We equip teaching factories and small assembly works with driverless transport. We need a mobile manipulator: a wheeled vehicle with a six-axis arm that fetches one bin at a time from gravity racks and carries it to a workstation.

1. We will take 50 a year. The maker is a small robot integrator with plain lathes and milling machines; injection moulds and press dies are ruled out at this number.
2. The bins are VDA small load carriers, 396 x 297 x 147 mm, up to 15 kg full. Each short end has a grip pocket 120 mm wide and 17 mm deep, open at the bottom.
3. The racks deliver bins short end first, over an edge 1,070 mm above the floor. The vehicle parks within 10 mm of its mark.
4. The arm carries 5 kg at its tool face in every pose and reaches at least 800 mm from its base axis. Each joint turns one full turn either way. Other tools must fit a face to ISO 9409-1-50-4-M6.
5. It drives at 1.5 m/s, climbs 5% ramps, crosses 15 mm sills and passes a 750 mm doorway. Without the arm it is at most 1,150 mm long.
6. It weighs at most 180 kg with an empty bin.
7. People share the floor. It must notice legs on every side and, on a level floor, stop from full speed within 1.2 m of the brakes acting, also when power fails. The arm must not drop then, and one person must be able to push the dead vehicle away.
8. It works flat out for one hour per charge. Our docks charge 24 V lithium batteries through two contacts on the centreline, 98 and 146 mm above the floor. One person changes the battery.
9. Trainees remove and open any arm joint with hand tools. The halls are dry, but the arm must meet IP54.

## Design

**1. A 15 kg bin and a 5 kg arm**

A full bin weighs 147 N, three times what the arm may lift. Lifting it at a reach of 0.91 m would put 134 N m on the shoulder before the arm's own weight. So the arm only drags the bin. At a friction of 0.1 to 0.3 that takes 15 to 45 N.

A gripper would add fingers and a cable for nothing. A passive hook enters the grip pocket from below: its blade is 96 wide and 12 thick, for a pocket of 120 x 17. At 45 N on the tip, 56 mm beyond the hook's head, the printed PA12 blade sees about 1 MPa.

**2. Where the bin rides**

- A level shelf would leave the hook to pull the bin all the way and something else to keep it there. I tilt two rails by 13.4 degrees instead. The slope is 0.24 and filled PTFE strips rub at about 0.1, so a full bin runs home with 147 x (0.232 - 0.097) = 20 N.
- The rails' mouth is 1,056 above the floor, 14 below the rack's edge.
- The side guides stand 302 apart for a bin of 297, and flare by 15 a side. That leaves room for a 10 mm parking error. They rise 48 above the strips, so that even where the flare ends they top the rack's edge by 19. At a rise of 18 they would top it by only 3 at the mouth, and lie 10 under it where the flare ends.
- The ramp sits at the rear, partly on beams that overhang the cabinet by 162. On top of the cabinet it would take the arm's place. The right beam lies 100 lower, so that the hook can drop out of the pocket once the bin is home.

**3. Keeping the drive wheels on the floor**

Two driven wheels near the middle let the vehicle turn on the spot, and four castors carry the corners. With rigid axles, front castors on a 15 mm sill would lift the drive axle by 7.5 mm and end the traction. So each drive sits on a trailing rocker with 17 mm of drop and 19 mm of rise at the wheel.

- A 460 N spring, 136 from the pivot, gives 460 x 136 / 244 = 256 N at the wheel. The drive's weight brings that to about 305 N.
- A 5% ramp pulls a 165 kg vehicle back with 81 N. The two gearmotors give 2 x 7 / 0.0625 = 224 N continuously.
- At 230 rpm a 125 wheel runs at 1.5 m/s.

**4. Stopping without power**

Each gearmotor has a 6 N m spring brake: 96 N at the tyre, 192 N in all. With a full bin that gives 1.16 m/s2, and 0.97 m from full speed. Braking takes 96 x 120 / 244 = 47 N off each tyre. The remaining 258 N passes on 103 N at a friction of 0.4, so the wheels just keep rolling. A stop in 1.2 m takes 77 N a tyre, or a friction of 77 / (305 - 38) = 0.29, which must be measured on your floors. A stronger brake would only lock the wheels. A latching lever on each brake, reached through the front wheel arch, frees the wheel for pushing.

Two 270-degree safety scanners hang at opposite corners and see all round, in the gap between the lower covers and the top shell.

**5. Chassis and cabinet**

The chassis is welded from laser-cut steel: an 8 mm deck, a folded battery bay below, and two bulkheads whose bars carry the cabinet on four M10 screws. The battery, the heaviest unit in the carrier, lies below the deck. With the arm stretched sideways, the other 131 kg holds 131 x 9.81 x 0.167 = 215 N m even if the castors have swung inward. About the same line the arm and its load tip with 110 - 23.4 x 9.81 x 0.167 = 72, and the sprung drive wheels with 305 x (0.390 - 0.056) = 102. That leaves 41. If power fails while the arm sinks, brake facings with a friction of 0.4 instead of 0.3 stop it with 125 x 0.4 / 0.3 = 167 N m, and the gear's friction comes on top, so the stop can add over 167 - 110 = 57. So the castors must stand further apart, and the covers with them, or the wheels would swing out at people's feet; how far is to be worked out against the doorway.

The cabinet is bolted from 40 mm aluminium profile. A welded frame would need machined seats for the arm and ramp; here slot nuts let them be set. It holds the arm's control box and a 24 to 48 V converter.

**6. Two joint sizes for six axes**

Stretched out with hook and payload, the shoulder holds an estimated 110 N m, of which the payload makes 45. Wrist 1 holds about 9.

| | Three large joints | Three wrist joints |
|---|---|---|
| Outside diameter | 120 | 77 |
| Strain wave gear, 101 to 1, average / peak | 108 / 157 N m | 11 / 28 N m |
| Frameless motor | 1.5 N m | 0.42 N m |

One size throughout would mean fewer kinds of piece. But a large joint's gear and motor weigh 2.07 kg against 0.56. Three of them at the wrist add 4.5 kg, or at least 4.5 x 9.81 x 0.82 = 36 N m at a shoulder that has nothing left.

The large motor gives 1.5 x 101 = 151 N m before losses, so lifting against 110 needs an efficiency of 73% from the gear. Such gears come near that only when warm, so the maker's curve must confirm it, or the motor must grow. A crossed roller bearing in each gear unit carries the link.

**7. Holding the arm when power fails**

A spring lifts a pin between the arms of a star wheel on the motor shaft. A rigid star would stop the rotor dead and shock the gear, so it slips. In the large joints a 118 N disc spring presses two facings of 17.5 mean radius: 118 x 2 x 0.0175 x 0.3 x 101 = 125 N m at the joint, above the 110 that the arm needs. In the wrists 80 N on steel gives 80 x (0.0072 + 0.0076) x 0.1 x 101 = 12, above their 9.

**8. Joints that trainees can take off**

A bolted flange needs room behind it for its screws. Here the screw heads pass keyholes in the output flange, the joint is twisted, and a flat spanner tightens them through the seam. The upper tube leaves room outside it, so its flanges have plain screw holes. Ten M4 at 3 N m clamp with 3,750 N each: 10 x 3,750 x 0.15 x 0.05 = 281 N m by friction, against a peak of 157. A slit PTFE ring and a rubber ring then close the seam.

The links are aluminium tubes, 86 x 3 and 75 x 2.5, with bonded and dowelled ends. At 110 N m the upper one sees about 7 MPa, so strength doesn't decide its size.

**9. Wires and power**

Four wires, 48 V and a bus pair, run through each joint's hollow centre. Outside cables would snag on racks. In the wrists they twist over 95 mm: 360 / 0.095 = 3,790 degrees per metre.

The 24 V, 40 Ah battery feeds a fused power board. In the carrier the looms are tied to two bars between the bulkheads, and rubber strips line the windows that they pass.

**Making**

- Deck, bay, bulkheads, rocker plates: steel, laser-cut and folded where needed, then welded and coated.
- Joint housings, elbow piece: A356, investment-cast with 1 mm of stock on machined faces. Their patterns must be printed, as wax ones need an injection mould. The housings' seats are bored in line in one set-up.
- Flanges, foot, tubes, shafts: turned; holes and keyholes milled or drilled.
- Frame: profile, sawn, drilled and tapped.
- Shell and lower covers: ABS, vacuum-formed, so their sides have 3 degrees of draft.
- Caps, bumpers, bands, hook socket, head and blade: PA12, printed from powder, which needs no mould.
- Bought: gears, motors, bearings, encoders, gearmotors, wheels, castors, battery, scanners, cameras, controllers, control box.

**Assembly and service**

1. Weld the chassis with its cross shaft. Build each rocker with its drive on the bench, slide it on, and fit the castors.
2. Fit and wire the electrics, then add the top shell.
3. Bolt the cabinet frame together, set it on the four posts, and fit control box, converter and top plate.
4. Build each joint on the bench. Hang the joints on from the base outward, drawing the wires through, then close seams and caps.
5. Add hook, panels, ramp, battery and lower covers.

For a battery change, the rear cover comes off by two screws and the clamp by two more. The 9.5 kg pack slides out rearward.

**Check against the brief**

- 50 a year without injection moulds or press dies: met.
- Bin, rack edge: met by geometry. The hooking motion is to be tested, and so is a 10 mm parking error across the bin. Along the bin that error is missed: the blade's tip is 6 thick in a pocket of 17, so 5.5 are free either way. The arm must first find the bin, by touch or a camera at the tool, which isn't in the model yet.
- 5 kg in every pose: missed for long holds. At full stretch 110 N m is 2% over the large gear's average rating, though 47 under its peak. The hook must come off for such holds: without its 0.6 kg the shoulder bears 110 - 0.6 x 9.81 x 0.91 = 105. That is only 3 under the rating, so the built arm must be weighed first. With it, programs must not park the arm stretched and loaded.
- Reach 800 mm: met, 912 to the last joint's axis.
- Full turn either way: missed at the shoulder, where the upper arm meets the cabinet, and at the elbow, where the folded wrist meets the shoulder joint. Freeing them would take a tall pedestal and a wider arm: is the arc that is left enough for you? At the other four joints: to be tested. The wrist wires are estimated to bear 3,950 degrees per metre, only 4% more than they get.
- Tool face: met, four M6 on a circle of 50, recess 31.5, pin hole 6.
- 1.5 m/s and 5% ramps: met.
- 15 mm sills: missed from rest, else to be tested. The rockers have the travel, but getting the castors up from rest takes about 370 N, which needs a tyre friction near 0.5. Drive wheels that stand against the sill, with its edge 40.6 ahead of their axle and 47.5 below it, even need 40.6 / 47.5 = 0.85. At the 0.4 of section 4 the tyres slip, so after a stop at a sill the computer backs the vehicle off and takes a run-up.
- Doorway 750 mm: met, 641 over the stop button with the arm folded lengthwise. Length 1,150 mm: met, 1,024 over the flared guide.
- 180 kg: met, 150 estimated.
- Legs noticed on every side: met by layout, to be proved on the floor.
- Stop within 1.2 m on the level: met, 0.97 at a tyre friction of 0.4. Down a 5% ramp it would take 1.7 m, so the computer slows to 1.2 m/s before the slope begins: 1.2 x 1.2 / (2 x 0.67) = 1.07 m. The scanners keep watching 1.4 m ahead there.
- Vehicle can be pushed: not shown. The levers free the brakes, but the drag of two dead gearmotors has to be measured.
- Arm must not drop: missed at full stretch and load. If power fails while a stretched, loaded arm sinks, only 125 - 110 = 15 N m and the gear's friction slow it. So the control box caps a stretched arm's shoulder at 15 degrees a second, or 0.26 rad/s, which costs time. Arm, load and rotor have an estimated 15 kg m2 at most, so at that speed they hold 15 x 0.26 x 0.26 / 2 = 0.5 J. Until the star meets the pin, the motor can turn freely by about a quarter turn, or 1.57 / 101 = 0.0156 rad at the joint, and the falling arm gains 110 x 0.0156 = 1.7 J. Without the gear's friction the brake then slips by (0.5 + 1.7) / 15 = 0.147 rad. In all the arm can sink by 0.163 rad, 148 mm at the tool, and from rest by 1.7 / 15 + 0.0156 = 0.129 rad, or 118 mm. The star needs more arms and the disc spring more force, within what gear and castors bear; then that is to be tested.
- Vehicle stands firm when a stretched, sinking arm is stopped: missed. The stop can add over 57 N m, and only 41 are left.
- One hour: met, 40 Ah / 32 A = 1.25 h. A full charge at 10 A takes four hours.
- Dock contacts, battery change by one person: met, at 98 and 146 on the centreline, and with 9.5 kg.
- Joints removed and opened with hand tools: met. IP54: to be tested.

The model that follows doesn't have the wider-set castors and the changed arm brakes yet. They hold up its release, because they protect people. The arm's speed cap and the lower speed down ramps are set before the first run.

design.py (build123d, millimetres) builds the pieces and their assembly, and ends with product, the parts list, where each made piece names the folder of its shop programs. Its other words: bodies: what moves as one, the first standing still; joins: how the copies of a body hold; joints: a tree, each at 0 in the pose drawn; stops: copies that meet at the end of a range; couples: gears, screws, belts and cables; rolls: how it runs on the floor; springs: their two ends; order: each copy with the way it comes from, and how far; show: about six seconds of the product at work; along: threaded on before the wire is fixed; carries: the load of its use; yearly: how many are made in a year; spec: the ratings, loads, sizes and flows of such a product; drives: what moves each axis; tools: tool points with their payload; harnesses: wires and cables with their ends, holds and runs, cut to length. Part 1 of 5:

FILE: design.py
"""Mobile manipulator: a six-wheel carrier, a profile cabinet with a bin ramp, and a six-axis arm with a bin hook. The front points to -x."""
from collections import defaultdict
from functools import cache
from math import asin, atan2, cos, degrees, hypot, radians, sin, tan
from types import SimpleNamespace

from build123d import *


# ---- Carrier ----
BASE_L, BASE_W, BASE_H, CLEARANCE = 890, 580, 352, 50
WHEEL_D, WHEEL_W, TRACK, AXLE_X, AXLE_D, KEY = 125, 32, 445, 38, 17, 5
AXLE_Z = WHEEL_D / 2
CASTOR_X, CASTOR_Y, CASTOR_H, TRAIL = 315, 205, 158, 38
DECK_L, DECK_W, DECK_T = 786, 480, 8  # 120 MPa when a castor strikes a sill
DECK_TOP = CASTOR_H + DECK_T
BAY_L, BAY_W, STEEL_T = 600, 200, 3
CHEEK_X, CHEEK_T, STAY_X, STAY_Z, STAY_W = -392, 5, -380, 82, 30  # the bay's sides run on to the front cover, and a stay screws its skirt to each
BULKHEAD_X, BULKHEAD_W, BULKHEAD_LEG = 290, 380, 90
WINDOW_Y, WINDOW_Z, WINDOW, WINDOW_R = 120, 255, (100, 110), 15  # cable ways in the bulkheads
EDGING_T, EDGING_LIP = 1.5, 3  # the U-section that keeps the cables off the windows' cut edges
TIE_BAR_Y, TIE_BAR_Z, TIE_BAR_D, TIE_BAR_THREAD, TIE_BAR_L = 118, 322, 10, 11, 2 * (BULKHEAD_X - STEEL_T)  # the looms are tied to these
BAR_W, BAR_T, MOUNT_X, MOUNT_Y, POST_D = 70, 10, 260, 160, 38  # the deck's four M10 mounting points
POST_HOLE, SHELL_PAD_D, SHELL_PAD_T = POST_D + 1, 60, 6
PIVOT_X, PIVOT_Z, PIVOT_D = -206, 120, 20  # the rockers trail: driving forward presses the wheels down, and braking loads the castors
DROP, RISE = 4, 4.5  # degrees: 17 and 19 at the wheel; a sill of 20 under one pair of castors takes 10, the foot of a 5% ramp 8
ROCKER_Y, ROCKER_T, HUB_D, BUSH_D, BUSH_L, BUSH_FLANGE, BUSH_FLANGE_T = 192, 10, 32, 24, 20, 30, 2
HUB_L, HUB_PLAY, SHIM_T, SHAFT_THREAD, GUIDE_THREADS = 102, 0.5, 1, 13, (29, 17)
SHAFT_L = BAY_W + 2 * (SHIM_T + HUB_L + 2 * BUSH_FLANGE_T + HUB_PLAY)
GEARBOX_HOLES = [(AXLE_X + dx, z) for dx in (-28, 28) for z in (75, 118)]
GEARBOX_TOP, MOTOR_Y = 130, 155
LEVER_X, LEVER_Y, LEVER_Z, LEVER_D, LEVER_OUT, LEVER_L, LEVER_SWING = -174, 190, 73, 8, 48, 30, 60  # a brake's hand release, reached through the front wheel arch
SPRING_X, SPRING_Y, SEAT_Z, SEAT_T, SEAT_W = -70, 222, 77, 8, 50
SPRING_D, SPRING_WIRE, SPRING_SET, GUIDE_D, GUIDE_STEM, BUFFER_T, WASHER_D, WASHER_T = 38, 4.5, 31, 26, 10, 6, 24, 2
GUIDE_HEAD_D, GUIDE_HEAD_T = SPRING_D + 2, 3
SPRING_L = CASTOR_H - GUIDE_HEAD_T - SEAT_Z
BUFFER_Z = PIVOT_Z - (PIVOT_Z - SEAT_Z) / cos(radians(RISE)) + (SPRING_X - PIVOT_X + GUIDE_D / 2 - 2) * tan(radians(RISE))
GUIDE_STOP = BUFFER_Z + BUFFER_T
GUIDE_END = PIVOT_Z - (PIVOT_Z - SEAT_Z + SEAT_T) / cos(radians(DROP)) - (SPRING_X - PIVOT_X + WASHER_D / 2) * tan(radians(DROP))
SHELL_Z, SHOULDER_Z, SHELL_R, SHELL_STEP, COVER_T, COVER_DRAFT = 224, 320, 62, 45, 3, 3
CAMERA_Y, CAMERA_Z, CAMERA_X, CAMERA_WINDOW, CAMERA_HOLES = 38, 285, -423, (52, 26), 20
SHELF_Z, SHELF_HOLE_Y, SHELF_HOLE_Z = CAMERA_Z - 16, 40, 240
COVER_DEPTH, BAND_TOP, BAND_LOW, SKIRT_LOW, ARCH_R = 45, 191, 153, 58, 58
SIDE_COVER = SimpleNamespace(out=288, band=752, skirt=368, light=660, bracket=140, sockets=(0,))
END_COVER = SimpleNamespace(out=440, band=362, skirt=224, light=300, bracket=70, sockets=(-128, 128))
BRACKET_W, BRACKET_HOLE, BRACKET_TAIL, BRACKET_DROP = 60, 31, 15, 60
LIGHT_BACK, LIGHT_TOP, LIGHT_T, LIGHT_BOND, LED_Z, LED_SOCKET = 15, 222, 2.5, 0.12, 205, 8
BUTTON_AT, BUTTON_HOLE = (-128, 172), 16.25  # on and off, in the rear cover
PAD_Z, STUD_L, STUD_HOLE, PEG_X, PEG_D = (98, 146), 20, 6.2, 10, 4
SONAR_Y, SONAR_Z, SONAR_PITCH, SONAR_D = 128, 172, 24, 14
SCANNER_X, SCANNER_Y, SCANNER_BACK, SCANNER_HOLE_Z, SCANNER_HOLE_Y, SCANNER_FOOT, SCANNER_T = 386, 231, 53, 250, 12, 78, 5
NOTCH_X, NOTCH_DEPTH = -337, 37
BUMPER_HOLES = [(352, -222), (372, -196)]
BATTERY, FELT, DECK_WINDOW = (470, 189, 102.5), (200, 8, 3), (400, 160)  # the felt is squeezed by a sixth
BATTERY_FRONT, BATTERY_GRIP_Z = PIVOT_X + PIVOT_D / 2, 95
BATTERY_REAR = BATTERY_FRONT + BATTERY[0]
CLAMP_W, CLAMP_DROP, CLAMP_HOLES = 44, 46, [(BATTERY_REAR + 24, y) for y in (-11, 11)]
CHARGING_HOLE_AT, BATTERY_HOLE_AT, LEAD_HOLE = (-364, 0), (360, 135), 30  # the battery's lead comes down 30 beside the pack's way
POWER_BOARD_AT, POWER_BOARD, POWER_HOLES = (125, -153), (140, 130), (128, 118)
POWER_PLUGS = {"J1": (44, 46), "J2": (0, -16), "J3": (52, -16), "J4": (28, 16), **{f"J{5 + k}": (-27, 10 - 15 * k) for k in range(3)},
               **{f"J{8 + k}": (-52, 16 - 12 * k) for k in range(4)}, "J12": (-6, 56), "J13": (-38, 56)}
RISER_AT, RISER_D = (180, -60), 60  # cables from the carrier into the cabinet

# ---- Cabinet ----
CAB_L, CAB_W, CAB_LOW, CAB_TOP, PANEL_T = 800, 520, 362, 940, 2
PROFILE, SLOT, LIP, SLOT_DEPTH, CORE_D = 40, 8.2, 4.5, 12.2, 6.8  # profile 40, slot 8
FLOOR_T, TOP_T, TOP_END, OVERHANG = 6, 10, 235, 162
FRAME_X, FRAME_Y = CAB_L / 2 - PANEL_T - PROFILE / 2, CAB_W / 2 - PANEL_T - PROFILE / 2
LOW_RAIL_Z, TOP_RAIL_Z, CROSS_Z = CAB_LOW + PROFILE / 2, CAB_TOP - TOP_T - PROFILE / 2, 745
LOW_RAIL_L, UPRIGHT_L, CROSS_L = 2 * FRAME_X + PROFILE, TOP_RAIL_Z - LOW_RAIL_Z - PROFILE, 2 * FRAME_Y - PROFILE
TOP_RAIL_L = LOW_RAIL_L + PANEL_T + OVERHANG
# Between the ramps the right rail steps down, so that the hook can draw a bin home and drop out of its pocket
STEP_X, STEP_DOWN, SIDE_UPRIGHT_X = 300, 100, 255
DROP_RAIL_Z, DROP_RAIL_X = TOP_RAIL_Z - STEP_DOWN, SIDE_UPRIGHT_X + PROFILE / 2
DROP_RAIL_L = TOP_RAIL_L - LOW_RAIL_L / 2 - DROP_RAIL_X
BOX_X, BOX_FEET = -95, (-130, 130)  # the control box stands on two cross rails, and its door opens over the low rail
ARM_X = -138
BEAM_X = (ARM_X - 70, ARM_X + 70, TOP_END - PROFILE / 2)
BOLT_HEAD_D, BOLT_SEAT, PANEL_THREAD, BOLT_THREAD = 14, SLOT_DEPTH + 0.3, 13, 22
# Cross bolts of the frame: place along the profile, and the side that is counterbored
LOW_RAIL_BOLTS = [*((x + LOW_RAIL_L / 2, 270) for x in (-FRAME_X, SIDE_UPRIGHT_X, FRAME_X)), *((BOX_X + x + LOW_RAIL_L / 2, a) for x in BOX_FEET for a in (0, 180))]
TOP_RAIL_BOLTS = [(PROFILE / 2, 90), (LOW_RAIL_L - PROFILE / 2, 90), *((x + LOW_RAIL_L / 2, a) for x in BEAM_X for a in (0, 180))]
UPRIGHT_BOLTS = [(CROSS_Z - LOW_RAIL_Z - PROFILE / 2, 90)]
SHORT_RAIL_BOLTS = [*((x + LOW_RAIL_L / 2, 90) for x in (-FRAME_X, SIDE_UPRIGHT_X)), *((x + LOW_RAIL_L / 2, 0) for x in BEAM_X)]
DROP_RAIL_BOLTS = [(FRAME_X - DROP_RAIL_X, 90), (DROP_RAIL_L - PROFILE / 2, 270)]
SIDE_UPRIGHT_BOLTS = [(DROP_RAIL_Z - LOW_RAIL_Z - PROFILE / 2, 180)]
PANEL_SCREWS = [(x, z) for x in (-130, 130) for z in (LOW_RAIL_Z, TOP_RAIL_Z)] + [(x, z) for x in (-FRAME_X, FRAME_X) for z in (415, 877)]
RIGHT_SCREWS = [(SIDE_UPRIGHT_X if x > STEP_X and z > DROP_RAIL_Z else x, z) for x, z in PANEL_SCREWS]
REAR_SCREW_Z = 680
FLOOR_SCREWS = [(x, y) for x in (-MOUNT_X - 40, 0, MOUNT_X + 40) for y in (-FRAME_Y, FRAME_Y)]
TOP_SCREWS = [(x, y) for x in (-320, ARM_X, 150) for y in (-FRAME_Y, FRAME_Y)] + [(x, y) for x in BEAM_X[:2] for y in (-90, 90)]
GUSSET, GUSSET_T, GUSSET_HOLE = 80, 6, 60
WELL_SCREW_Y, WELL_HOLE = 150, (325, -170)
STOP_X, STOP_BOX, STOP_EAR, STOP_PLATE_T, STOP_HOLES = 225, (120, 90, 55), 95, 4, 45
STOP_BUTTON_X, RESET_BUTTON_X, STOP_TRAVEL = -18, 22, 4

# Bought electrical units: place, height of their seat, size, and the two screws' distance from the middle along x or y
UNITS = {
    "Motor controller": SimpleNamespace(at=(-85, -166), z=DECK_TOP, size=(140, 96, 40), ear=(78, 0)),
    "Computer": SimpleNamespace(at=(-85, 166), z=DECK_TOP, size=(140, 96, 50), ear=(78, 0)),
    "Safety controller": SimpleNamespace(at=(128, 160), z=DECK_TOP, size=(100, 96, 54), ear=(58, 0)),
    "Router": SimpleNamespace(at=(-324, 78), z=DECK_TOP, size=(56, 84, 26), ear=(0, 50)),
    "Contactor pair": SimpleNamespace(at=(324, -75), z=DECK_TOP, size=(56, 90, 55), ear=(0, 53)),
    "Isolator": SimpleNamespace(at=(324, 75), z=DECK_TOP, size=(56, 90, 40), ear=(0, 53)),
    "Control box": SimpleNamespace(at=(BOX_X, 10), z=CAB_LOW + PROFILE, size=(475, 268, 423), ear=(0, 148)),
    "Converter": SimpleNamespace(at=(290, 40), z=CAB_LOW, size=(110, 180, 70), ear=(0, 98)),
}
KNOB_AT, KNOB_D, KNOB_HOLE = (UNITS["Isolator"].at[1], BUTTON_AT[1]), 18, 20  # the isolator's knob stands in the rear cover, level with the button
EAR_T, TIE_BLOCK_H, TIE_BLOCK_EAR, NUT_H, LUG_T = 3, 7, 15, 5.2, 1

# Catalogue sizes of the well cover's grommet and of the power button
RUBBER_GROMMET_HOLE = 20  # hole in the panel
RUBBER_GROMMET_T = 2  # panel thickness
RUBBER_GROMMET_BORE = 15  # bore, for the cable
RUBBER_GROMMET_OD = 25  # flange diameter
RUBBER_GROMMET_F = 2  # flange thickness, each side
RUBBER_GROMMET_H = 6  # height over all
RUBBER_GROMMET_SKIN = 0  # skin that closes the bore at the outer face, 0 if open
PANEL_PUSH_BUTTON_BARREL = 16  # barrel thread, major diameter
PANEL_PUSH_BUTTON_HEAD = 18  # head diameter
PANEL_PUSH_BUTTON_HEAD_H = 2  # head height
PANEL_PUSH_BUTTON_BUTTON = 12  # button diameter
PANEL_PUSH_BUTTON_RAISE = 0.3  # how far the button stands above the head
PANEL_PUSH_BUTTON_TRAVEL = 2.5  # button travel
PANEL_PUSH_BUTTON_THREAD_L = 15  # threaded length behind the panel's front
PANEL_PUSH_BUTTON_DEPTH = 26  # depth behind the panel's front, without the tabs
PANEL_PUSH_BUTTON_TABS = [[-4.0, 0], [0, 0], [4.0, 0]]  # tabs' places, x and y
PANEL_PUSH_BUTTON_TAB_L = 7  # tab length
PANEL_PUSH_BUTTON_NUT = 18  # nut across flats
PANEL_PUSH_BUTTON_PANEL = 2  # panel thickness for which the nut is drawn
PANEL_PUSH_BUTTON_RING = []  # diameter of the light ring, on lit sizes

# ---- Bin ramp ----
RAMP_X, RAMP_L, STRIP_T, GUIDE_T = (280, 542), 413, 12, 2
EYE, EYE_OFFSET, JOINT_BASE = 35, 11, 10  # pivot joints of the profile system
HINGE_Y = FRAME_Y - PROFILE / 2 - EYE
RAMP_RUN, RAMP_RISE = HINGE_Y + FRAME_Y, PROFILE / 2 + EYE
RAMP_ANGLE = degrees(atan2(RAMP_RISE, RAMP_RUN) + asin((RAMP_RISE - EYE_OFFSET) / hypot(RAMP_RUN, RAMP_RISE)))
STRIP_SCREWS, GUIDE_SCREWS = (60, 350), (15, 170, 240)
GUIDE_LOW, GUIDE_TOP, BIN_STOP_SEAT = -10, 80, 7  # the guides top the rack's edge even where their flare ends
FLARE_L, FLARE_ANGLE = 55, 16  # the guides open by 15 a side, for docking within 10
BIN, BIN_END = (297, 396, 147), 53  # VDA 4500 small load carrier 4147

# ---- Arm ----
SHOULDER_H, UPPER_ARM, FOREARM, WRIST_SIDE, WRIST_LINK, TOOL_REACH = 89.2, 425, 392.25, 109.15, 94.65, 82.3
POSE = {"base": 0, "shoulder": -118, "elbow": 98, "wrist 1": -153, "wrist 2": 90, "wrist 3": 0}  # from the level, stretched arm
SWING = 360  # each way from the pose in which a joint's wires are laid untwisted and its encoder is zeroed
RATIO, BOARD_T, PLATE_T, STAR_T, BRAKE_STROKE, BRAKE_AT = 101, 1.6, 1, 1.5, 3, 215
BRAKE_GUIDE, GUIDE_LEAD_IN, SOLENOID_PEG_D, SOLENOID_PEG_L, SOLENOID_PEGS = 3.2, 0.3, 2, 4.5, ((6, 5), (-6, -5))  # the first peg runs on into the housing
FACING, BRAKE_PLATE_T, BRAKE_SPACER_D, BRAKE_SPACER_T, TAIL_FLATS = (40, 30, 0.5), 1, 28, 2, 20.5  # the large joints' slip clutch
SNAP_GROOVE_D, SNAP_GROOVE_W, SNAP_LAND, SNAP_W, SNAP_T, SNAP_BOSS_R = 38, 1.3, 2, 2.3, 1.2, 21.1  # snap ring SB 37 for a bore of 37
SPIGOT, WEB, RIM, NECK_Z, SEAM_Z, GEAR_Z, FRONT_BEARING_Z = 5.5, 2, 2, 6.5, 8.5, 8, 5.5
PORT_RELIEF = 0.2  # a connection seats only on the floor of its pilot recess, under its screws, and the mouth stands back
CAPTIVE_T, PORT_THREAD, PORT_DRILL = 0.5, 7.1, 17  # the connection screws' washers, their threads, and the two holes that run on into the barrel
ALIGN_Z, ALIGN_HOLE, ALIGN_SEAT, ALIGN_SINK, ALIGN_THREAD = -3, 3.1, 6.5, 0.4, 7.2  # the radial M3 that clocks a connection and locks its twist
RIM_LIP, SLIDE_RING_Z, SEAM_RING_Z = 0.6, 0.8, 1  # the flange's bright lip keeps the grey ring and the black one on their seam
SEAL_W, SEAL_STOP, SEAL_PLATE_T, SEAL_PLATE_PLAY = 4, 0.7, 1, 0.2
FINE, THREAD_RELIEF, RING_NUT_H = 0.5, 1, 2  # FINE: pitch of the threads on motor shaft and cable tube
SLEEVE_Z, SLEEVE_L, SLEEVE_GRIP, SLEEVE_BORE = -WEB - 1, 6, 2, 2.2  # the strain relief in the mouth of a wrist's cable tube
GASKET_T, GASKET_GAP = 3, 2.05  # closed-cell foam, squeezed by a third
CAP_WALL, CAP_SEAT, CAP_POCKET, SEAM_GAP = 2, 3, 6.6, 0.4
CAST_STOCK = 1  # on the housings' machined faces
SPRUNG = 0.2  # spring washers are drawn this far into what they press on
PRESS, SLIP, BOND, TUBE_BOND = 0.02, 0.02, 0.03, 0.08  # on the radius: interference, play of a pilot, bond lines
HEAD_SCREW_X, HEAD_SCREW_Y, HEAD_H = 11, 9, 8


def module(**sizes):
    """Sizes of one joint module. z runs from the seam to the cap and the side port points along +x."""
    s = SimpleNamespace(**sizes)
    s.spigot_r, s.bearing_seat = s.pilot_r - 0.06, s.bearing_r + 0.01  # H9/e9 and G6
    s.shoulder = GEAR_Z + s.gear_l
    s.floor = s.shoulder + 3 * s.m + 1
    s.seal_z = s.shoulder + s.relief
    s.stack_z = s.seal_z + SEAL_PLATE_T + 0.5 + s.winding
    s.stack_top = s.stack_z + s.stack
    s.wall_z = s.stack_top + s.winding + 1.5
    s.wall_top = s.wall_z + s.bearing_w
    s.cam_top, s.turns_r, s.lip_r = s.shoulder - 5, s.stator_r - s.stator_rim + 0.8, s.bearing_r - 1.5
    s.star_z, s.board_z = s.wall_top + 3.5, s.wall_top + 10
    s.board_top = s.board_z + BOARD_T
    s.disc_z, s.magnet_z, s.plate_z = s.board_top + 3, s.board_top + 7.4, s.board_top + s.standoffs[0]
    s.cap_seat = s.plate_z + PLATE_T + s.standoffs[1]
    s.pin_r, s.seal_plate_r = s.star_r + 2, s.stator_r + 2
    s.boss_z = s.wall_z - (SNAP_GROOVE_W + SNAP_LAND if s.snap_ring else 0)
    s.tail_z, s.flats_z = s.wall_top - 0.3 if s.lined else s.star_z, s.wall_top + BRAKE_SPACER_T - 0.5
    s.spring_z = s.star_z + STAR_T + (FACING[2] + BRAKE_PLATE_T if s.lined else 0)
    s.hub_z, s.shaft_end, s.hub_flats, s.hub_top = s.spring_z + s.friction_h, s.disc_z - 2, s.disc_z + 1, s.magnet_z - 0.9
    s.steady_z, s.nut_z = s.magnet_z - 0.5 - s.steady[2], s.magnet_z + 1
    s.tube_end = s.nut_z + RING_NUT_H + 0.2
    s.rim_plane = Plane((0, 0, s.rim_z - s.r * tan(radians(s.slant))), (cos(radians(s.slant)), 0, sin(radians(s.slant))), (-sin(radians(s.slant)), 0, cos(radians(s.slant))))
    s.port_frame = Plane((s.port, 0, s.centre), (0, 0, 1), (1, 0, 0)).location
    s.posts = [Rot(0, 0, a) * Pos(s.post_r, 0, 0) for a in s.post_angles]
    s.head = Rot(0, 0, s.head_angle) * Pos(s.disc_r, 0, 0)
    s.head_posts = [s.head * Pos(HEAD_SCREW_X, y, 0) for y in (-HEAD_SCREW_Y, HEAD_SCREW_Y)]
    s.solenoid = Rot(0, 0, BRAKE_AT) * Pos(s.pin_r, 0, 0)
    s.pegs = [s.solenoid * Pos(*peg) for peg in SOLENOID_PEGS]
    return s


LARGE = module(name="Large", r=60, wall=3.5, neck_r=57, centre=67, port=69, port_r=58, pilot_r=55.5, bolt_r=50, bolts=10, m=4, twist=10, rim_z=129, slant=12, top=143, top_r=53,
               gear_r=55, gear_l=34, ring_l=24, ring_bolt_r=51, gear_bolts=12, out_r=42.5, out_bolt_r=37.5, spline_r=32,
               stator_r=42.5, gap_r=31.5, rotor_r=25.5, stack=23, winding=5.5, stator_rim=2.2, lead_r=37.5, lead_pitch=2.2, lead_slot=10, relief=1.5,
               journal_r=12.5, bearing_r=18.5, bearing_w=7, cam_r=14, tail_r=11, shaft_bore=17.5, tube_r=8.25, tube_bore=13, seal=(32, 42), steady=(15, 21, 4), ring_nut=18,
               wave=(36.6, 30.7, 0.4), wave_h=1.8, snap_ring=True, friction=(34.6, 22.4, 0.5), lined=True, friction_h=0.7, slide_t=1, seam_t=2.5, stretch=0.5,
               star_r=34, disc_r=29, board_r=52.5, post_r=51, post_angles=(45, 135, 225, 315), head_angle=180, reader_angle=150,
               ribs=(90, 105, 120, 150, 165, 195, 210, 240, 255, 270), standoffs=(20, 12), arch=27, rated=108, peak=150,
               plugs={"J1": (45, 258), "J2": (44, 280), "J3": (42, -24), "J4": (36.5, 0), "J5": (42, 23), "J6": (45, 297)}, bulk_r=45, bulk_angles=(60, 75, 90))
SMALL = module(name="Small", r=38.5, wall=2.5, neck_r=36.5, centre=47, port=WRIST_LINK - 47, port_r=37.5, pilot_r=35.5, bolt_r=31, bolts=8, m=3, twist=12, rim_z=88, slant=17, top=103, top_r=33.5,
               gear_r=35, gear_l=23.5, ring_l=15, ring_bolt_r=31.5, gear_bolts=8, out_r=25, out_bolt_r=21.5, spline_r=18,
               stator_r=25, gap_r=17.5, rotor_r=13, stack=14, winding=4, stator_rim=1.6, lead_r=21.8, lead_pitch=1.3, lead_slot=7, relief=1,
               journal_r=8.5, bearing_r=13, bearing_w=5, cam_r=9.5, tail_r=7, shaft_bore=11, tube_r=5.25, tube_bore=7, seal=(22, 28), steady=(9, 14, 4.5), ring_nut=11,
               wave=(25.6, 21.4, 0.3), wave_h=1.4, snap_ring=False, friction=(23.7, 14.3, 0.4), lined=False, friction_h=0.55, slide_t=0.8, seam_t=2, stretch=0.35,
               star_r=21.5, disc_r=16, board_r=32.5, post_r=28.5, post_angles=(60, 180, 300), head_angle=120, reader_angle=180,
               ribs=(90, 150, 210, 270), standoffs=(15, 6), arch=19, rated=11, peak=28,
               plugs={"J1": (25.5, 250), "J2": (25.5, 276), "J3": (24.5, -32), "J4": (20.5, -2), "J5": (24.5, 30)}, bulk_r=24.5, bulk_angles=(80,))
FOOT_D, FOOT_T, FOOT_CIRCLE, FOOT_PIN = 149, 10, 132, 8
FOOT_CONE_D, FOOT_CONE_H, FOOT_SEAT = 140, 5.5, 15
FOOT_PIN_HOLE, FOOT_SLOT_L = FOOT_PIN + 0.03, 9  # one dowel places the foot; the other stands in a radial slot, and only clocks it
FOOT_H = SHOULDER_H - LARGE.centre
UPPER_D, UPPER_WALL, TUBE_FLANGE = 86, 3, 4
UPPER_SPAN = UPPER_ARM - 2 * LARGE.port
FORE_D, FORE_WALL, SOCKET_FLOOR, SOCKET_MOUTH, END_SHOULDER = 75, 2.5, 58, 78, 12
FORE_STEP = LARGE.port - (WRIST_SIDE - WRIST_LINK)
FORE_L = FOREARM - SMALL.port - END_SHOULDER - SOCKET_FLOOR
TUBE_SKIM, TUBE_PIN, TUBE_PIN_L, TUBE_PIN_AT = 0.25, 4, 6, 10  # the tubes' ends are turned true for the bonds, and a dowel clocks each
UPPER_LAP, FORE_LAP, SOCKET_D = 26, SOCKET_MOUTH - SOCKET_FLOOR, FORE_D - 2 * TUBE_SKIM + 2 * TUBE_BOND
UPPER_BAND_AT, FORE_BAND_AT, BAND_W, BAND_T = 140, 186, 16, 4
FLANGE_L = TOOL_REACH - SMALL.centre
FACE_D, FACE_CIRCLE, FACE_RECESS, RECESS_DEPTH, FACE_PIN, FACE_LEAD_IN = 63, 50, 31.5, 6, 6, 0.4  # ISO 9409-1-50-4-M6
TOOL_BOARD_R, TOOL_BOARD_Z, TOOL_BOARD_HOLE, TOOL_ROOM_Z = 26.5, -20, 23, -24
TOOL_SOCKET_Z, TOOL_SEAM, TOOL_SEAM_DEPTH, TOOL_PLUG_D = -13, (-8.8, -8), 0.25, 6
HOOK_W, HOOK_SEAT, HOOK_FLOOR, HOOK_SOCKET_L, HOOK_HEAD_Z, STEM, STEM_L, STEM_SCREWS = 44, 6.5, 10, 53, 111, 30, 135, (28, 131)
STEM_Z = 15  # the stem stands above the heads of the flange screws
BLADE_HEEL, BLADE_LEAN, BLADE_L, BLADE_W, BLADE_T, BLADE_SCREWS = (-16, 220), 37, 130, 96, 12, (20, 54)

PITCH = {2.5: 0.45, 3: 0.5, 4: 0.7, 5: 0.8, 6: 1, 8: 1.25, 10: 1.5}
TAP_DRILL = {2.5: 2.05, 3: 2.5, 4: 3.3, 5: 4.2, 6: 5, 8: 6.8, 10: 8.5}
CLEAR = {2.5: 2.9, 3: 3.4, 4: 4.5, 5: 5.5, 6: 6.6, 8: 9, 10: 11}
EDGE_BREAK = 0.3  # chamfer on the cut edges that a hand meets, on sheet too large to tumble
M6_WASHER_T = M8_WASHER_T = 1.6  # ISO 7089 and DIN 127
UP = (Align.CENTER, Align.CENTER, Align.MIN)
FLIP = Rot(180, 0, 0)
CUT = Mode.SUBTRACT


# ---- Features, each added to the open builder at its current locations ----
def frame(origin, z, x=None):
    return Plane(origin=origin, x_dir=x, z_dir=z).location


def circle_of(radius, count, start=0):
    return [Rot(0, 0, start + 360 * k / count) * Pos(radius, 0, 0) for k in range(count)]


def outline(points, plane=Plane.XZ):
    """A face through corners (u, v) or (u, v, radius)."""
    face = Face(Wire.make_polygon([p[:2] for p in points]))
    if face.normal_at().Z < 0:
        face = Face(Wire.make_polygon([p[:2] for p in reversed(points)]))
    for p in (p for p in points if len(p) > 2):
        face = face.fillet_2d(p[2], [face.vertices().sort_by_distance((p[0], p[1], 0))[0]])
    return plane * face


def turned(*points, mode=Mode.ADD):
    revolve(outline(points), Axis.Z, mode=mode)


def rod(d, z0, z1, mode=Mode.ADD):
    with Locations((0, 0, min(z0, z1))):
        Cylinder(d / 2, abs(z1 - z0), align=UP, mode=mode)


def bore(d, z0, z1):
    rod(d, z0, z1, CUT)


def block(x0, x1, y0, y1, z0, z1, mode=Mode.ADD):
    with Locations(((x0 + x1) / 2, (y0 + y1) / 2, (z0 + z1) / 2)):
        Box(abs(x1 - x0), abs(y1 - y0), abs(z1 - z0), mode=mode)


def tapped(m, top, depth):
    """A blind thread down from top, drilled two pitches deeper."""
    bore(m, top, top - depth)
    bore(TAP_DRILL[m], top - depth, top - depth - 2 * PITCH[m])


def countersunk(m, top, depth):
    """For ISO 10642."""
    with Locations((0, 0, top)):
        CounterSinkHole(CLEAR[m] / 2, 1.12 * m, depth, 90)


def lead_in(d, top, size):
    """A chamfer at the mouth of a hole that runs down from top."""
    with Locations((0, 0, top - size)):
        Cone(d / 2, d / 2 + size, size, align=UP, mode=CUT)


def break_edges(part):
    """Chamfers a flat piece's outline, windows and slots on both faces."""
    chamfer([e for e in part.faces().filter_by(Axis.Z).edges() if not e.is_closed], EDGE_BREAK)


def ring(outer, inner, z0, z1):
    with BuildPart() as part:
        rod(outer, z0, z1)
        bore(inner, z0, z1)
    return part.part


def folded(points, t, plane):
    """Section of a sheet with square bends of inside radius t. The points follow one face, and the metal lies to their left."""
    corners = [Vector(p) for p in points]
    ways = [(b - a).normalized() for a, b in zip(corners, corners[1:])]
    lefts = [Vector(-w.Y, w.X) * t for w in ways]
    near, far = [points[0]], [tuple(corners[0] + lefts[0])[:2]]
    for k in range(1, len(ways)):
        outside = ways[k - 1].cross(ways[k]).Z > 0
        near.append((*points[k], 2 * t if outside else t))
        far.append((*tuple(corners[k] + lefts[k - 1] + lefts[k])[:2], t if outside else 2 * t))
    return outline([*near, points[-1], tuple(corners[-1] + lefts[-1])[:2], *reversed(far)], plane)


# ---- Joint modules ----
def port_bolts(s):
    return circle_of(s.bolt_r, s.bolts, 180 / s.bolts)


def radial(radius, z, side=1):
    """Points outward along +x, or along -x."""
    return frame((side * radius, 0, z), (side, 0, 0))


def port_face(s):
    """Relieved mouth, pilot recess, threads and alignment hole of a connection; the flange's shoulder is z = 0."""
    bore(2 * s.port_r + 2, -PORT_RELIEF, 0)
    bore(2 * s.pilot_r, -SPIGOT, 0)
    lead_in(2 * s.pilot_r, -PORT_RELIEF, 0.4)
    with Locations(port_bolts(s)):
        tapped(s.m, -SPIGOT, PORT_THREAD)
    with Locations(radial(s.port_r - ALIGN_SINK, ALIGN_Z)):
        bore(ALIGN_SEAT, 0, 2)
        bore(ALIGN_HOLE, -4, 0)


def alignment_thread(s):
    with Locations(radial(s.spigot_r, ALIGN_Z)):
        tapped(3, 0.1, ALIGN_THREAD + 0.1)


def port_section(s):
    """The cored opening of a port, between the ribs that take its screws."""
    with BuildSketch(mode=Mode.PRIVATE) as opening:
        Circle(s.pilot_r - 1)
        with Locations([p * Pos(5, 0, 0) for p in port_bolts(s)]):
            SlotCenterToCenter(10, 2 * s.m + 0.5, mode=CUT)
    return opening.sketch


def keyhole(s):
    """A head passes the wide end, and a twist brings the shank to the narrow one."""
    start = 180 / s.bolts
    with BuildSketch(Plane.XY.offset(-SPIGOT), mode=Mode.PRIVATE) as hole:
        SlotArc(Edge.make_circle(s.bolt_r, start_angle=start, end_angle=start + s.twist), CLEAR[s.m])
        with Locations(circle_of(s.bolt_r, 1, start + s.twist)):
            Circle(s.m + 0.4)
    return hole.sketch


def keyholes(s):
    hole = keyhole(s)
    extrude(Sketch([turn * hole.face() for turn in circle_of(0, s.bolts)]), SPIGOT + RIM, dir=(0, 0, 1), mode=CUT)


def board_posts(s, stock, mode):
    with Locations(s.posts):
        rod(6.6, s.floor, s.board_z + stock, mode)
        block(s.stator_r + 1 - s.post_r, 0, -3.3, 3.3, s.floor, s.wall_top, mode)  # web to the motor sleeve
    with Locations(s.head_posts):
        rod(5.5, s.floor, s.board_z + stock, mode)
    with Locations(s.pegs[0]):
        rod(5, s.floor, s.board_z + stock, mode)


def housing_skin(s, stock=0):
    with BuildPart() as skin:
        rod(2 * s.r, -10, s.rim_z + 15)
        with Locations(s.port_frame):
            rod(2 * s.port_r, -s.port, stock)
        fillet(skin.edges().filter_by(GeomType.BSPLINE), 3)
        split(bisect_by=s.rim_plane, keep=Keep.BOTTOM)
        split(bisect_by=Plane.XY.offset(NECK_Z - stock), keep=Keep.TOP)
        board_posts(s, stock, Mode.ADD)
    return skin.part


def cap_room(s, stock=0):
    """What is cored from the cap's end: the board's room, the cable way round the motor sleeve, and the window through which the stator's leads go ahead of it."""
    floor, inner = s.floor, s.r - s.wall
    with BuildPart() as room:
        turned((0, s.wall_top + 1.5), (s.bearing_r + 2.5, s.wall_top + 1.5), (s.bearing_r + 4, s.wall_top), (s.stator_r + 3, s.wall_top, 1.5),
               (s.stator_r + 3, floor, 1.5), (inner, floor), (inner, s.top + 30), (0, s.top + 30))
        with BuildSketch(Plane.XY.offset(s.wall_z - CAST_STOCK)):
            with Locations((s.lead_r + s.lead_slot / 2, 0)):
                RectangleRounded(1.7 * s.lead_slot, s.lead_slot, 2)
        extrude(amount=s.bearing_w + 2 * CAST_STOCK)
        board_posts(s, stock, CUT)
        with Locations([Rot(0, 0, a) for a in s.ribs]):
            block(inner - 3, s.r, -1, 1, floor, s.rim_z - 2 * s.r * tan(radians(s.slant)) - 1, CUT)
    return room.part


def port_room(s):
    with BuildPart() as room:
        extrude(s.port_frame * Pos(0, 0, -s.port) * port_section(s), s.port + 40, dir=(1, 0, 0))
        turned((0, 0), (s.r - 0.3, 0), (s.r - 0.3, s.floor), (s.r - s.wall, s.floor), (s.r - s.wall, s.top), (0, s.top), mode=CUT)
    return room.part


def motor_room(s, stock=0):
    """Seats of the gear unit, the stator and the rear bearing, in line."""
    steps = [(s.gear_r + SLIP, s.shoulder), (s.stator_r + BOND, s.stack_top), (s.turns_r, s.wall_z), (s.bearing_seat, s.wall_top), (s.lip_r, s.wall_top + 1.5 + stock)]
    with BuildPart() as room:
        for radius, top in steps:
            cast_corner = (stock,) if stock and top <= s.wall_top else ()
            turned((0, -30), (radius - stock, -30), (radius - stock, top - stock, *cast_corner), (0, top - stock))
        if s.snap_ring:  # the boss that takes its groove
            inside, outside = s.bearing_seat - stock, SNAP_BOSS_R + stock
            turned((inside, s.boss_z - stock), (outside, s.boss_z - stock), (outside, s.wall_z), (inside, s.wall_z), mode=CUT)
    return room.part


def housing(s):
    skin, rooms = housing_skin(s), [cap_room(s), port_room(s), motor_room(s)]
    with BuildPart() as part:
        add(skin)
        for room in rooms:
            add(room, mode=CUT)
        turned((s.neck_r, 0), (s.r + 6, 0), (s.r + 6, SEAM_Z), (s.neck_r, SEAM_Z), mode=CUT)  # seat of the slide ring
        with Locations((0, 0, NECK_Z)):
            Cone(s.gear_r + SLIP + 0.4, s.gear_r + SLIP, 0.4, align=UP, mode=CUT)
        with Locations([p * FLIP for p in circle_of(s.ring_bolt_r, s.gear_bolts)]):
            tapped(s.m, -s.shoulder, 2 * s.m)
        with Locations(s.posts):
            tapped(3, s.board_z, 7)
        with Locations(s.head_posts):
            tapped(2.5, s.board_z, 7.5)
        with Locations(s.solenoid):  # guides the tip of the brake pin, and is reamed in one set-up with the hole for the solenoid's peg
            bore(BRAKE_GUIDE, s.wall_z - 1, s.wall_top)
            bore(BRAKE_GUIDE - 0.2, s.wall_z - 1.8, s.wall_top)
            lead_in(BRAKE_GUIDE, s.wall_top, GUIDE_LEAD_IN)
        with Locations(s.pegs[0]):
            bore(SOLENOID_PEG_D, s.board_z - SOLENOID_PEG_L, s.board_z)
            lead_in(SOLENOID_PEG_D, s.board_z, GUIDE_LEAD_IN)
        if s.snap_ring:
            bore(SNAP_GROOVE_D, s.wall_z - SNAP_GROOVE_W, s.wall_z)
        bore(2 * (s.seal_plate_r + BOND), s.shoulder, s.seal_z + SEAL_PLATE_T)
        with Locations(s.port_frame):
            port_face(s)
            with Locations(port_bolts(s)[::s.bolts - 1]):
                bore(TAP_DRILL[s.m], -PORT_DRILL, -SPIGOT)
    return part.part


def rim_ellipse(s, radius, lift):
    return s.rim_plane.offset(lift) * Face(Wire(Edge.make_ellipse(radius / cos(radians(s.slant)), radius)))


def cap_body(s, wall=0):
    with BuildPart() as body:
        loft([rim_ellipse(s, s.r - wall, 0 if wall > 0 else GASKET_GAP + 1), Face(Wire.make_circle(s.top_r - wall, Plane.XY.offset(s.top - wall)))], ruled=True)
        fillet(body.faces().sort_by(Axis.Z)[-1].edges(), 6 - wall)
    return body.part


def cap(s):
    outside, inside, proud = cap_body(s), cap_body(s, CAP_WALL), cap_body(s, -0.6)
    with BuildPart() as ribs:  # a raised field beside each screw
        with Locations(s.posts):
            block(0, 15, -2 * s.m, 2 * s.m, s.floor, s.top - 7)
        add(proud, mode=Mode.INTERSECT)
    with BuildPart() as room:
        add(inside)
        with Locations(s.posts):
            block(-5, 12, -5, 5, s.cap_seat, s.top, CUT)  # screw bosses
            rod(7.2, s.board_z, s.cap_seat)
    with BuildPart() as part:
        add(outside)
        add(ribs.part)
        extrude(rim_ellipse(s, s.r + 1.2, SEAM_GAP), GASKET_GAP + 1.6)  # the lip hides the gasket
        extrude(rim_ellipse(s, s.r + 0.2, 0), GASKET_GAP, mode=CUT)
        add(room.part, mode=CUT)
        with Locations(s.posts):
            bore(CLEAR[3], s.cap_seat, s.top)
            bore(CAP_POCKET, s.cap_seat + CAP_SEAT, s.top + 1)
            if s.post_r + CAP_POCKET / 2 > s.top_r:  # a pocket that breaks through the flank is open to it, and leaves no feather edge
                block(0, CAP_POCKET, -CAP_POCKET / 2, CAP_POCKET / 2, s.cap_seat + CAP_SEAT, s.top + 1, CUT)
    return part.part


def gasket(s):
    stretch = 1 / cos(radians(s.slant))
    with BuildPart() as part:
        with BuildSketch():
            Ellipse(s.r * stretch, s.r)
            Ellipse((s.r - s.wall) * stretch, s.r - s.wall, mode=CUT)
        extrude(amount=GASKET_T)
    return part.part


def spigot_points(s):
    """The pilot of a flange, from its sunk web round to its rim."""
    return [(s.out_r, -WEB), (s.out_r, -SPIGOT), (s.spigot_r - 0.3, -SPIGOT), (s.spigot_r, 0.3 - SPIGOT), (s.spigot_r, 0), (s.port_r, 0)]


def rim_points(s):
    """The rim of a keyhole flange, stepped down to the neck's diameter for the slide ring."""
    return [(s.port_r, RIM_LIP), (s.neck_r, RIM_LIP), (s.neck_r, RIM)]


def output_flange(s):
    top, seat = FRONT_BEARING_Z + s.bearing_w, FRONT_BEARING_Z - s.wave_h
    with BuildPart() as part:
        turned((s.tube_r, 0.3 - WEB), (s.tube_r + 0.3, -WEB), *spigot_points(s), *rim_points(s), (s.out_r, RIM), (s.out_r, GEAR_Z), (s.spline_r - SLIP, GEAR_Z),
               (s.spline_r - SLIP, top - 0.5), (s.spline_r - SLIP - 0.5, top), (s.bearing_r + 0.4, top), (s.bearing_r + 0.012, top - 0.4), (s.bearing_r + 0.012, seat), (s.tube_r, seat))
        keyholes(s)
        alignment_thread(s)
        with Locations(circle_of(s.out_bolt_r, s.gear_bolts)):
            bore(CLEAR[s.m], -WEB, GEAR_Z)
            bore(1.5 * s.m + 1.5, -WEB, s.m - WEB)
    return part.part


def motor_shaft(s):
    """Its tail carries the brake star, and ends in a fine thread for the encoder hub. Two flats drive a lined brake's plates."""
    hole, seat, land, end = s.shaft_bore / 2, s.rotor_r - BOND, s.seal[0] / 2, s.shaft_end
    journal, cam, tail = s.journal_r + 0.005, s.cam_r + PRESS, s.tail_r  # bearing seats k5
    nose, collar = FRONT_BEARING_Z - 0.5, FRONT_BEARING_Z + s.bearing_w
    with BuildPart() as part:
        turned((hole, nose), (journal - 0.4, nose), (journal, nose + 0.4), (journal, collar), (cam - 0.3, collar), (cam, collar + 0.8), (cam, s.cam_top),
               (land - 0.4, s.cam_top), (land, s.cam_top + 1), (land, s.stack_z), (seat - 0.5, s.stack_z), (seat, s.stack_z + 0.5), (seat, s.stack_top),
               (s.rotor_r + 1.5, s.stack_top), (s.rotor_r + 1.5, s.stack_top + 2), (s.journal_r + 1.3, s.stack_top + 2), (s.journal_r + 1.3, s.wall_z),
               (journal, s.wall_z), (journal, s.tail_z - 0.3), (journal - 0.3, s.tail_z), (tail, s.tail_z), (tail, end - 0.3), (tail - 0.3, end), (hole, end))
        if s.lined:
            with PolarLocations(TAIL_FLATS / 2, 2):
                block(0, 2, -tail, tail, s.flats_z, end, CUT)
    return part.part


def seal_plate(s):
    """With its shaft seal it shuts the gear's grease off from the motor; the sealed front bearing shuts the other end.
    It is dished away from the flexspline's diaphragm, and its rim stops short of the clamped flange, which keeps it captive."""
    rim, dish, seat = s.seal_plate_r, s.out_r + 0.5, s.seal[1] / 2
    low, back, stop = s.shoulder + SEAL_PLATE_PLAY, s.seal_z + SEAL_PLATE_T, s.seal_z + SEAL_W
    with BuildPart() as part:
        turned((seat - 1.5, stop + SEAL_STOP), (seat - 1.5, stop), (seat, stop), (seat, s.seal_z + 0.4), (seat + 0.4, s.seal_z), (dish, s.seal_z), (dish, low), (rim, low),
               (rim, back), (seat + 2.5, back), (seat + 2.5, stop + SEAL_STOP))
    return part.part


def cable_tube(s):
    """Turns with the output and shields the wires from the motor shaft. A nut, at 1 N m, clamps the steady bearing and the output encoder's ring on its shoulder."""
    hole, seat, end = s.tube_bore / 2, s.steady[0] / 2, s.tube_end
    with BuildPart() as part:
        turned((hole, -WEB), (hole + 1, -WEB - 1), (s.tube_r + 1.25, -WEB - 1), (s.tube_r + 1.25, -WEB), (s.tube_r + PRESS, -WEB), (s.tube_r + PRESS, 4),
               (s.tube_r - 0.1, 5), (s.tube_r - 0.1, s.steady_z), (seat, s.steady_z), (seat, end - 0.3), (seat - 0.3, end), (hole, end))
    return part.part


def encoder_hub(s):
    """Screwed by its flats against the shaft's end, where it sets the preload of the brake's disc spring. It comes off with its disc, and frees the board.
    The cable tube's steady bearing slides in its upper bore."""
    seat, end = s.steady[1] / 2 + 0.01, s.shaft_end
    with BuildPart() as part:
        turned((s.tail_r + 0.3, s.hub_z), (s.tail_r + 3, s.hub_z), (s.tail_r + 3, s.disc_z), (s.tail_r + 2, s.disc_z), (s.tail_r + 2, s.hub_top), (seat + 0.3, s.hub_top),
               (seat, s.hub_top - 0.3), (seat, end + 1), (s.shaft_bore / 2, end + 1), (s.shaft_bore / 2, end), (s.tail_r + 0.1, end), (s.tail_r + 0.1, end - THREAD_RELIEF),
               (s.tail_r, end - THREAD_RELIEF), (s.tail_r, s.hub_z + FINE))
        with PolarLocations(s.tail_r + 1.25, 2):
            block(0, 2, -s.tail_r, s.tail_r, s.hub_flats, s.hub_top, CUT)
    return part.part


def brake_star(s):
    body = (FACING if s.lined else s.friction)[0] / 2 + 1
    with BuildPart() as part:
        with BuildSketch() as star:
            Circle(body)
            with PolarLocations(s.star_r / 2, 4):
                RectangleRounded(s.star_r - 0.2, s.m + 2, 1)
            fillet([v for v in star.vertices() if abs(hypot(v.X, v.Y) - body) < 0.01], 2)
            Circle(s.tail_r + 0.1, mode=CUT)
        extrude(amount=STAR_T)
    return part.part


def make_brake_plate():
    """One on each side of a large star, keyed on the shaft's flats, with a bonded facing."""
    with BuildPart() as part:
        with BuildSketch():
            Circle(FACING[0] / 2)
        extrude(amount=BRAKE_PLATE_T)
        with BuildSketch():
            Circle(LARGE.tail_r + 0.1)
            Rectangle(TAIL_FLATS + 0.2, FACING[0], mode=Mode.INTERSECT)
        extrude(amount=BRAKE_PLATE_T, mode=CUT)
    return part.part


def make_brake_spacer():
    """Carries the lower brake plate, and holds the rear bearing's inner ring on its shoulder."""
    return ring(BRAKE_SPACER_D, 2 * LARGE.tail_r + 0.1, 0, BRAKE_SPACER_T)


def joint_board(s):
    """The solenoid's peg places it; its screws have play."""
    with BuildPart() as part:
        with BuildSketch():
            Circle(s.board_r)
            if s.post_r + 4 > s.board_r:
                with Locations(s.posts):
                    Circle(4.5)
            Circle(s.tail_r + 4, mode=CUT)
            with Locations((s.board_r + 1, 0)):  # way of the wires from the port and the motor
                Circle(7, mode=CUT)
            with Locations(s.posts):
                Circle(CLEAR[3] / 2, mode=CUT)
            with Locations(s.head_posts):
                Circle(CLEAR[2.5] / 2, mode=CUT)
            with Locations(s.solenoid):
                Circle(4.25, mode=CUT)
            with Locations(s.pegs):
                Circle(SOLENOID_PEG_D / 2 + SLIP, mode=CUT)
        extrude(amount=BOARD_T)
    return part.part


def make_large_cover_plate():
    s = LARGE
    with BuildPart() as part:
        with BuildSketch():
            half = s.post_r * cos(radians(45)) + 3.8
            add(outline([(-half, -half, 4), (half, -half, 4), (half, -30, 2), (29, -26, 3), (32, 0, 60), (29, 26, 3), (half, 30, 2), (half, half, 4), (-half, half, 4),
                         (-half, 22, 2), (-22, 14, 3), (-22, -24, 3), (-28, -29, 2), (-half, -29, 2)], Plane.XY))
            with Locations(Pos(-28, 30) * Rot(0, 0, 140), Pos(-25, -33) * Rot(0, 0, 205)):  # two tongues
                add(outline([(-4, -3), (4, -3, 2.8), (4, 3, 2.8), (-4, 3), (-4, 2), (3, 2, 1.8), (3, -2, 1.8), (-4, -2)], Plane.XY), mode=CUT)
            Circle(4, mode=CUT)
            with Locations((-10.5, 0)):  # keyhole beside the bush
                Circle(7.5, mode=CUT)
            with Locations(s.posts):
                Circle(CLEAR[3] / 2, mode=CUT)
        extrude(amount=PLATE_T)
    return part.part


def make_small_cover_plate():
    s = SMALL
    with BuildPart() as part:
        with BuildSketch() as plate:
            Circle(s.disc_r + 1)
            with Locations([p * Pos(-s.post_r / 2, 0, 0) for p in s.posts]):
                SlotCenterToCenter(s.post_r, 8)
            fillet([v for v in plate.vertices() if abs(hypot(v.X, v.Y) - s.disc_r - 1) < 0.01 and abs(v.Y) > 1], 2)
            Circle(4, mode=CUT)
            with Locations(s.posts):
                Circle(CLEAR[3] / 2, mode=CUT)
        extrude(amount=PLATE_T)
    return part.part


def slide_ring(s):
    """It bridges the seam: it sits on the neck, and the rubber ring presses it on the flange's turning rim.
    Slit on the slant with a knife so that it springs on; the slit has no width and isn't drawn"""
    return ring(2 * (s.neck_r + s.slide_t), 2 * s.neck_r, SLIDE_RING_Z, SEAM_Z)


def seam_ring(s):
    """Drawn as cut, 1% smaller than the slide ring round which it is stretched."""
    inside = s.neck_r + s.slide_t - s.stretch
    return ring(2 * (inside + s.seam_t), 2 * inside, SEAM_RING_Z, SEAM_Z)


def make_large_housing():
    return housing(LARGE)


def make_small_housing():
    return housing(SMALL)


def make_large_cap():
    return cap(LARGE)


def make_small_cap():
    return cap(SMALL)


def make_large_gasket():
    return gasket(LARGE)


def make_small_gasket():
    return gasket(SMALL)


def make_large_output_flange():
    return output_flange(LARGE)


def make_small_output_flange():
    return output_flange(SMALL)


def make_large_motor_shaft():
    return motor_shaft(LARGE)


def make_small_motor_shaft():
    return motor_shaft(SMALL)


def make_large_seal_plate():
    return seal_plate(LARGE)


def make_small_seal_plate():
    return seal_plate(SMALL)


def make_large_cable_tube():
    return cable_tube(LARGE)


def make_small_cable_tube():
    return cable_tube(SMALL)


def make_large_encoder_hub():
    return encoder_hub(LARGE)


def make_small_encoder_hub():
    return encoder_hub(SMALL)


def make_large_brake_star():
    return brake_star(LARGE)


def make_small_brake_star():
    return brake_star(SMALL)


def make_large_drive_board():
    return joint_board(LARGE)


def make_small_drive_board():
    return joint_board(SMALL)


def make_large_slide_ring():
    return slide_ring(LARGE)


def make_small_slide_ring():
    return slide_ring(SMALL)


def make_large_seam_ring():
    return seam_ring(LARGE)


def make_small_seam_ring():
    return seam_ring(SMALL)

# Bought parts of a joint
def make_flexspline(s):
    """The hat-shaped flexspline with the outer ring of the crossed roller bearing."""
    cup, mouth, low = s.spline_r - 0.2, FRONT_BEARING_Z + s.bearing_w + 1.5, s.shoulder - s.ring_l
    with BuildPart() as part:
        turned((cup - 0.5, mouth), (cup, mouth), (cup, s.shoulder - 1), (s.out_r + 0.05, s.shoulder - 1), (s.out_r + 0.05, low), (s.gear_r, low),
               (s.gear_r, s.shoulder - 0.5), (s.gear_r - 0.5, s.shoulder), (cup - 0.5, s.shoulder))
        with Locations(circle_of(s.ring_bolt_r, s.gear_bolts)):
            bore(CLEAR[s.m], low, s.shoulder)
    return part.part


def make_circular_spline(s):
    """The output, with the inner ring of the crossed roller bearing."""
    with BuildPart() as part:
        turned((s.spline_r + 0.5, GEAR_Z), (s.out_r, GEAR_Z), (s.out_r, s.shoulder - 2), (s.spline_r, s.shoulder - 2), (s.spline_r, GEAR_Z + 0.5))
        with Locations(circle_of(s.out_bolt_r, s.gear_bolts)):
            bore(s.m, GEAR_Z, GEAR_Z + 8)
    return part.part


def make_wave_generator(s):
    low, top = FRONT_BEARING_Z + s.bearing_w + 2, s.shoulder - 5
    with BuildPart() as part:
        turned((s.cam_r, low), (s.spline_r - 0.75, low), (s.spline_r - 0.75, low + s.gear_l / 4), (s.cam_r + 3, low + s.gear_l / 4), (s.cam_r + 3, top), (s.cam_r + 0.5, top), (s.cam_r, top - 0.5))
    return part.part


def make_stator(s):
    return ring(2 * s.stator_r, 2 * s.gap_r, s.stack_z, s.stack_top)


def make_winding(s):
    """The end turns of the 18 coils at one face of the stack."""
    with BuildPart() as part:
        turned((s.gap_r + 0.5, 0), (s.stator_r - s.stator_rim, 0), (s.stator_r - s.stator_rim, s.winding, 0.6), (s.gap_r + 0.5, s.winding, 0.6))
        with PolarLocations(0, 18, 10):
            block(s.gap_r - 1, s.stator_r, -0.4, 0.4, 1, s.winding, CUT)
    return part.part


def make_rotor(s):
    with BuildPart() as part:
        turned((s.rotor_r, s.stack_z), (s.gap_r - 0.6, s.stack_z), (s.gap_r - 0.6, s.stack_top), (s.rotor_r + 0.5, s.stack_top), (s.rotor_r, s.stack_top - 0.5))
    return part.part


def bearing_ring(inside, outside, w, edge, outer):
    race, seat = inside + 0.32 * (outside - inside) + 0.03 * outer, outside if outer else inside
    with BuildPart() as part:
        turned((seat, 0), (race, 0), (race, w / 2 - 1), (race + 1, w / 2), (race, w / 2 + 1), (race, w), (seat, w))
        chamfer(part.edges().filter_by(GeomType.CIRCLE).group_by(SortBy.RADIUS)[-1 if outer else 0], edge)
    return part.part


def make_bearing_ring(s, outer):
    return bearing_ring(s.journal_r, s.bearing_r, s.bearing_w, 0.3, outer)


def make_steady_ring(s, outer):
    return bearing_ring(s.steady[0] / 2, s.steady[1] / 2, s.steady[2], 0.1, outer)


def make_shaft_seal(s):
    """Its lip faces the gear, and its rubber jacket is 0.1 over the seat."""
    lip, jacket = s.seal[0] / 2, s.seal[1] / 2 + 0.05
    with BuildPart() as part:
        turned((lip, 1.2), (lip + 0.6, 0.4), (lip + 1.3, 0.4), (lip + 1.5, SEAL_W - 1), (jacket - 1, SEAL_W - 1), (jacket - 1, 0), (jacket, 0), (jacket, SEAL_W), (lip + 0.7, SEAL_W))
    return part.part


def make_bearing_spring(s):
    """Three waves. At the reducer's peak the wave generator draws the shaft toward the output: with 120 N in a large joint,
    which the snap ring takes, and with 40 N in a small one, which this spring's preload holds."""
    outer, inner, t = s.wave
    turns = [radians(a) for a in range(0, 360, 10)]
    line = lambda d: Edge.make_spline([(d / 2 * cos(a), d / 2 * sin(a), (s.wave_h + SPRUNG - t) * (1 + cos(3 * a)) / 2) for a in turns], periodic=True)
    with BuildPart() as part:
        extrude(Face.make_surface_from_curves(line(inner), line(outer)), t, dir=(0, 0, 1))
    return part.part


def make_brake_spring(s):
    """Pressed to the flat of its curve, so that wear changes little.
    Large: 118 N on two facings of radius 17.5 and friction 0.3 to 0.4 hold 125 to 167 N m at the joint; weight and payload drive 86 back through the gear,
    which bears 280 in an emergency stop.
    Small: 80 N on steel at radii of 7.2 and 7.6 and friction 0.10 to 0.14 hold 12 to 17 N m, against 7."""
    outer, inner, t = s.friction
    cone = s.friction_h + SPRUNG - t
    with BuildPart() as part:
        turned((inner / 2, cone), (outer / 2, 0), (outer / 2, t), (inner / 2, cone + t))
    return part.part


def make_snap_ring():
    with BuildPart() as part:
        rod(SNAP_GROOVE_D, 0, SNAP_T)
        bore(SNAP_GROOVE_D - 2 * SNAP_W, 0, SNAP_T)
        block(0, SNAP_GROOVE_D, -3, 3, 0, SNAP_T, CUT)
    return part.part


def make_encoder_disc(s):
    return ring(2 * s.disc_r, 2 * s.tail_r + 4.05, s.disc_z, s.disc_z + 0.6)


def make_magnet_ring(s):
    with BuildPart() as part:
        rod(2 * s.disc_r, s.magnet_z, s.magnet_z + 2.5)
        bore(s.ring_nut + 9, s.nut_z - 0.2, s.tube_end)
        rod(s.steady[0] + 1.5, s.magnet_z - 0.5, s.nut_z)  # takes the nut's force straight to the steady bearing's inner ring
        bore(s.steady[0] + 0.02, s.steady_z, s.nut_z)
    return part.part


def make_brake_solenoid():
    with BuildPart() as part:
        block(-5.5, 5.5, -6, 6, 0, 14)
        block(-6, 6, -5, 5, 1.2, 12.8, CUT)
        with BuildSketch():  # foot
            RectangleRounded(15, 13, 1.5)
        extrude(amount=1.2)
        for peg, length in zip(SOLENOID_PEGS, (SOLENOID_PEG_L, BOARD_T)):
            with Locations(peg):
                rod(SOLENOID_PEG_D - 0.02, -length, 0)
            chamfer(part.edges(Select.LAST).filter_by(GeomType.CIRCLE).sort_by(Axis.Z)[0], 0.3)
        rod(9.6, 1.2, 12.8)  # coil
        bore(3.1, 0, 14)
        bore(6.1, 2.5, 8.5 + BRAKE_STROKE)
    return part.part


def make_brake_pin():
    with BuildPart() as part:
        rod(3, -17, 17)
        chamfer(part.edges().sort_by(Axis.Z)[0], 0.3)
        rod(8, -11.1, -8.6)
        rod(6, 2.5, 8.5)  # armature
        rod(6, 17, 18.2)  # head, for release by a finger
    return part.part


def make_read_head():
    with BuildPart() as part:
        extrude(outline([(-3, -5), (1, -5), (7, -12, 1), (14, -12, 2.5), (14, 12, 2.5), (7, 12, 1), (1, 5), (-3, 5)], Plane.XY), HEAD_H)
        block(-3, 1, -6, 6, 2.4, 4.2, CUT)  # the disc runs here
        block(-3, 1, -6, 6, 6.4, HEAD_H, CUT)
        with Locations([(HEAD_SCREW_X, y) for y in (-HEAD_SCREW_Y, HEAD_SCREW_Y)]):
            bore(2.7, 0, HEAD_H)
    return part.part


def make_ring_reader():
    with BuildPart() as part:
        block(0.8, 4.8, -4, 4, 0, 10.5)
    return part.part


def make_bush(hole, wall, inside):
    with BuildPart() as part:
        turned((inside / 2, -1), (hole / 2 + 1.5, -1), (hole / 2 + 1.5, 0), (hole / 2, 0), (hole / 2, wall), (hole / 2 + 1.5, wall), (hole / 2 + 1.5, wall + 1), (inside / 2, wall + 1))
    return part.part


def make_wire_sleeve():
    """Only its tip grips the wires, which twist over the 95 from there to the cover plate's bush: 3790 degrees a metre at the end of the range."""
    plug, neck = SMALL.tube_bore / 2 + 0.05, SLEEVE_GRIP - SLEEVE_L
    with BuildPart() as part:
        turned((2.3, 7), (plug - 0.5, 7), (plug, 6), (plug, 0), (5.5, 0), (5.5, -1), (plug, -1), (2.5, -SLEEVE_L), (SLEEVE_BORE / 2, -SLEEVE_L), (SLEEVE_BORE / 2, neck), (2.3, -1))
    return part.part
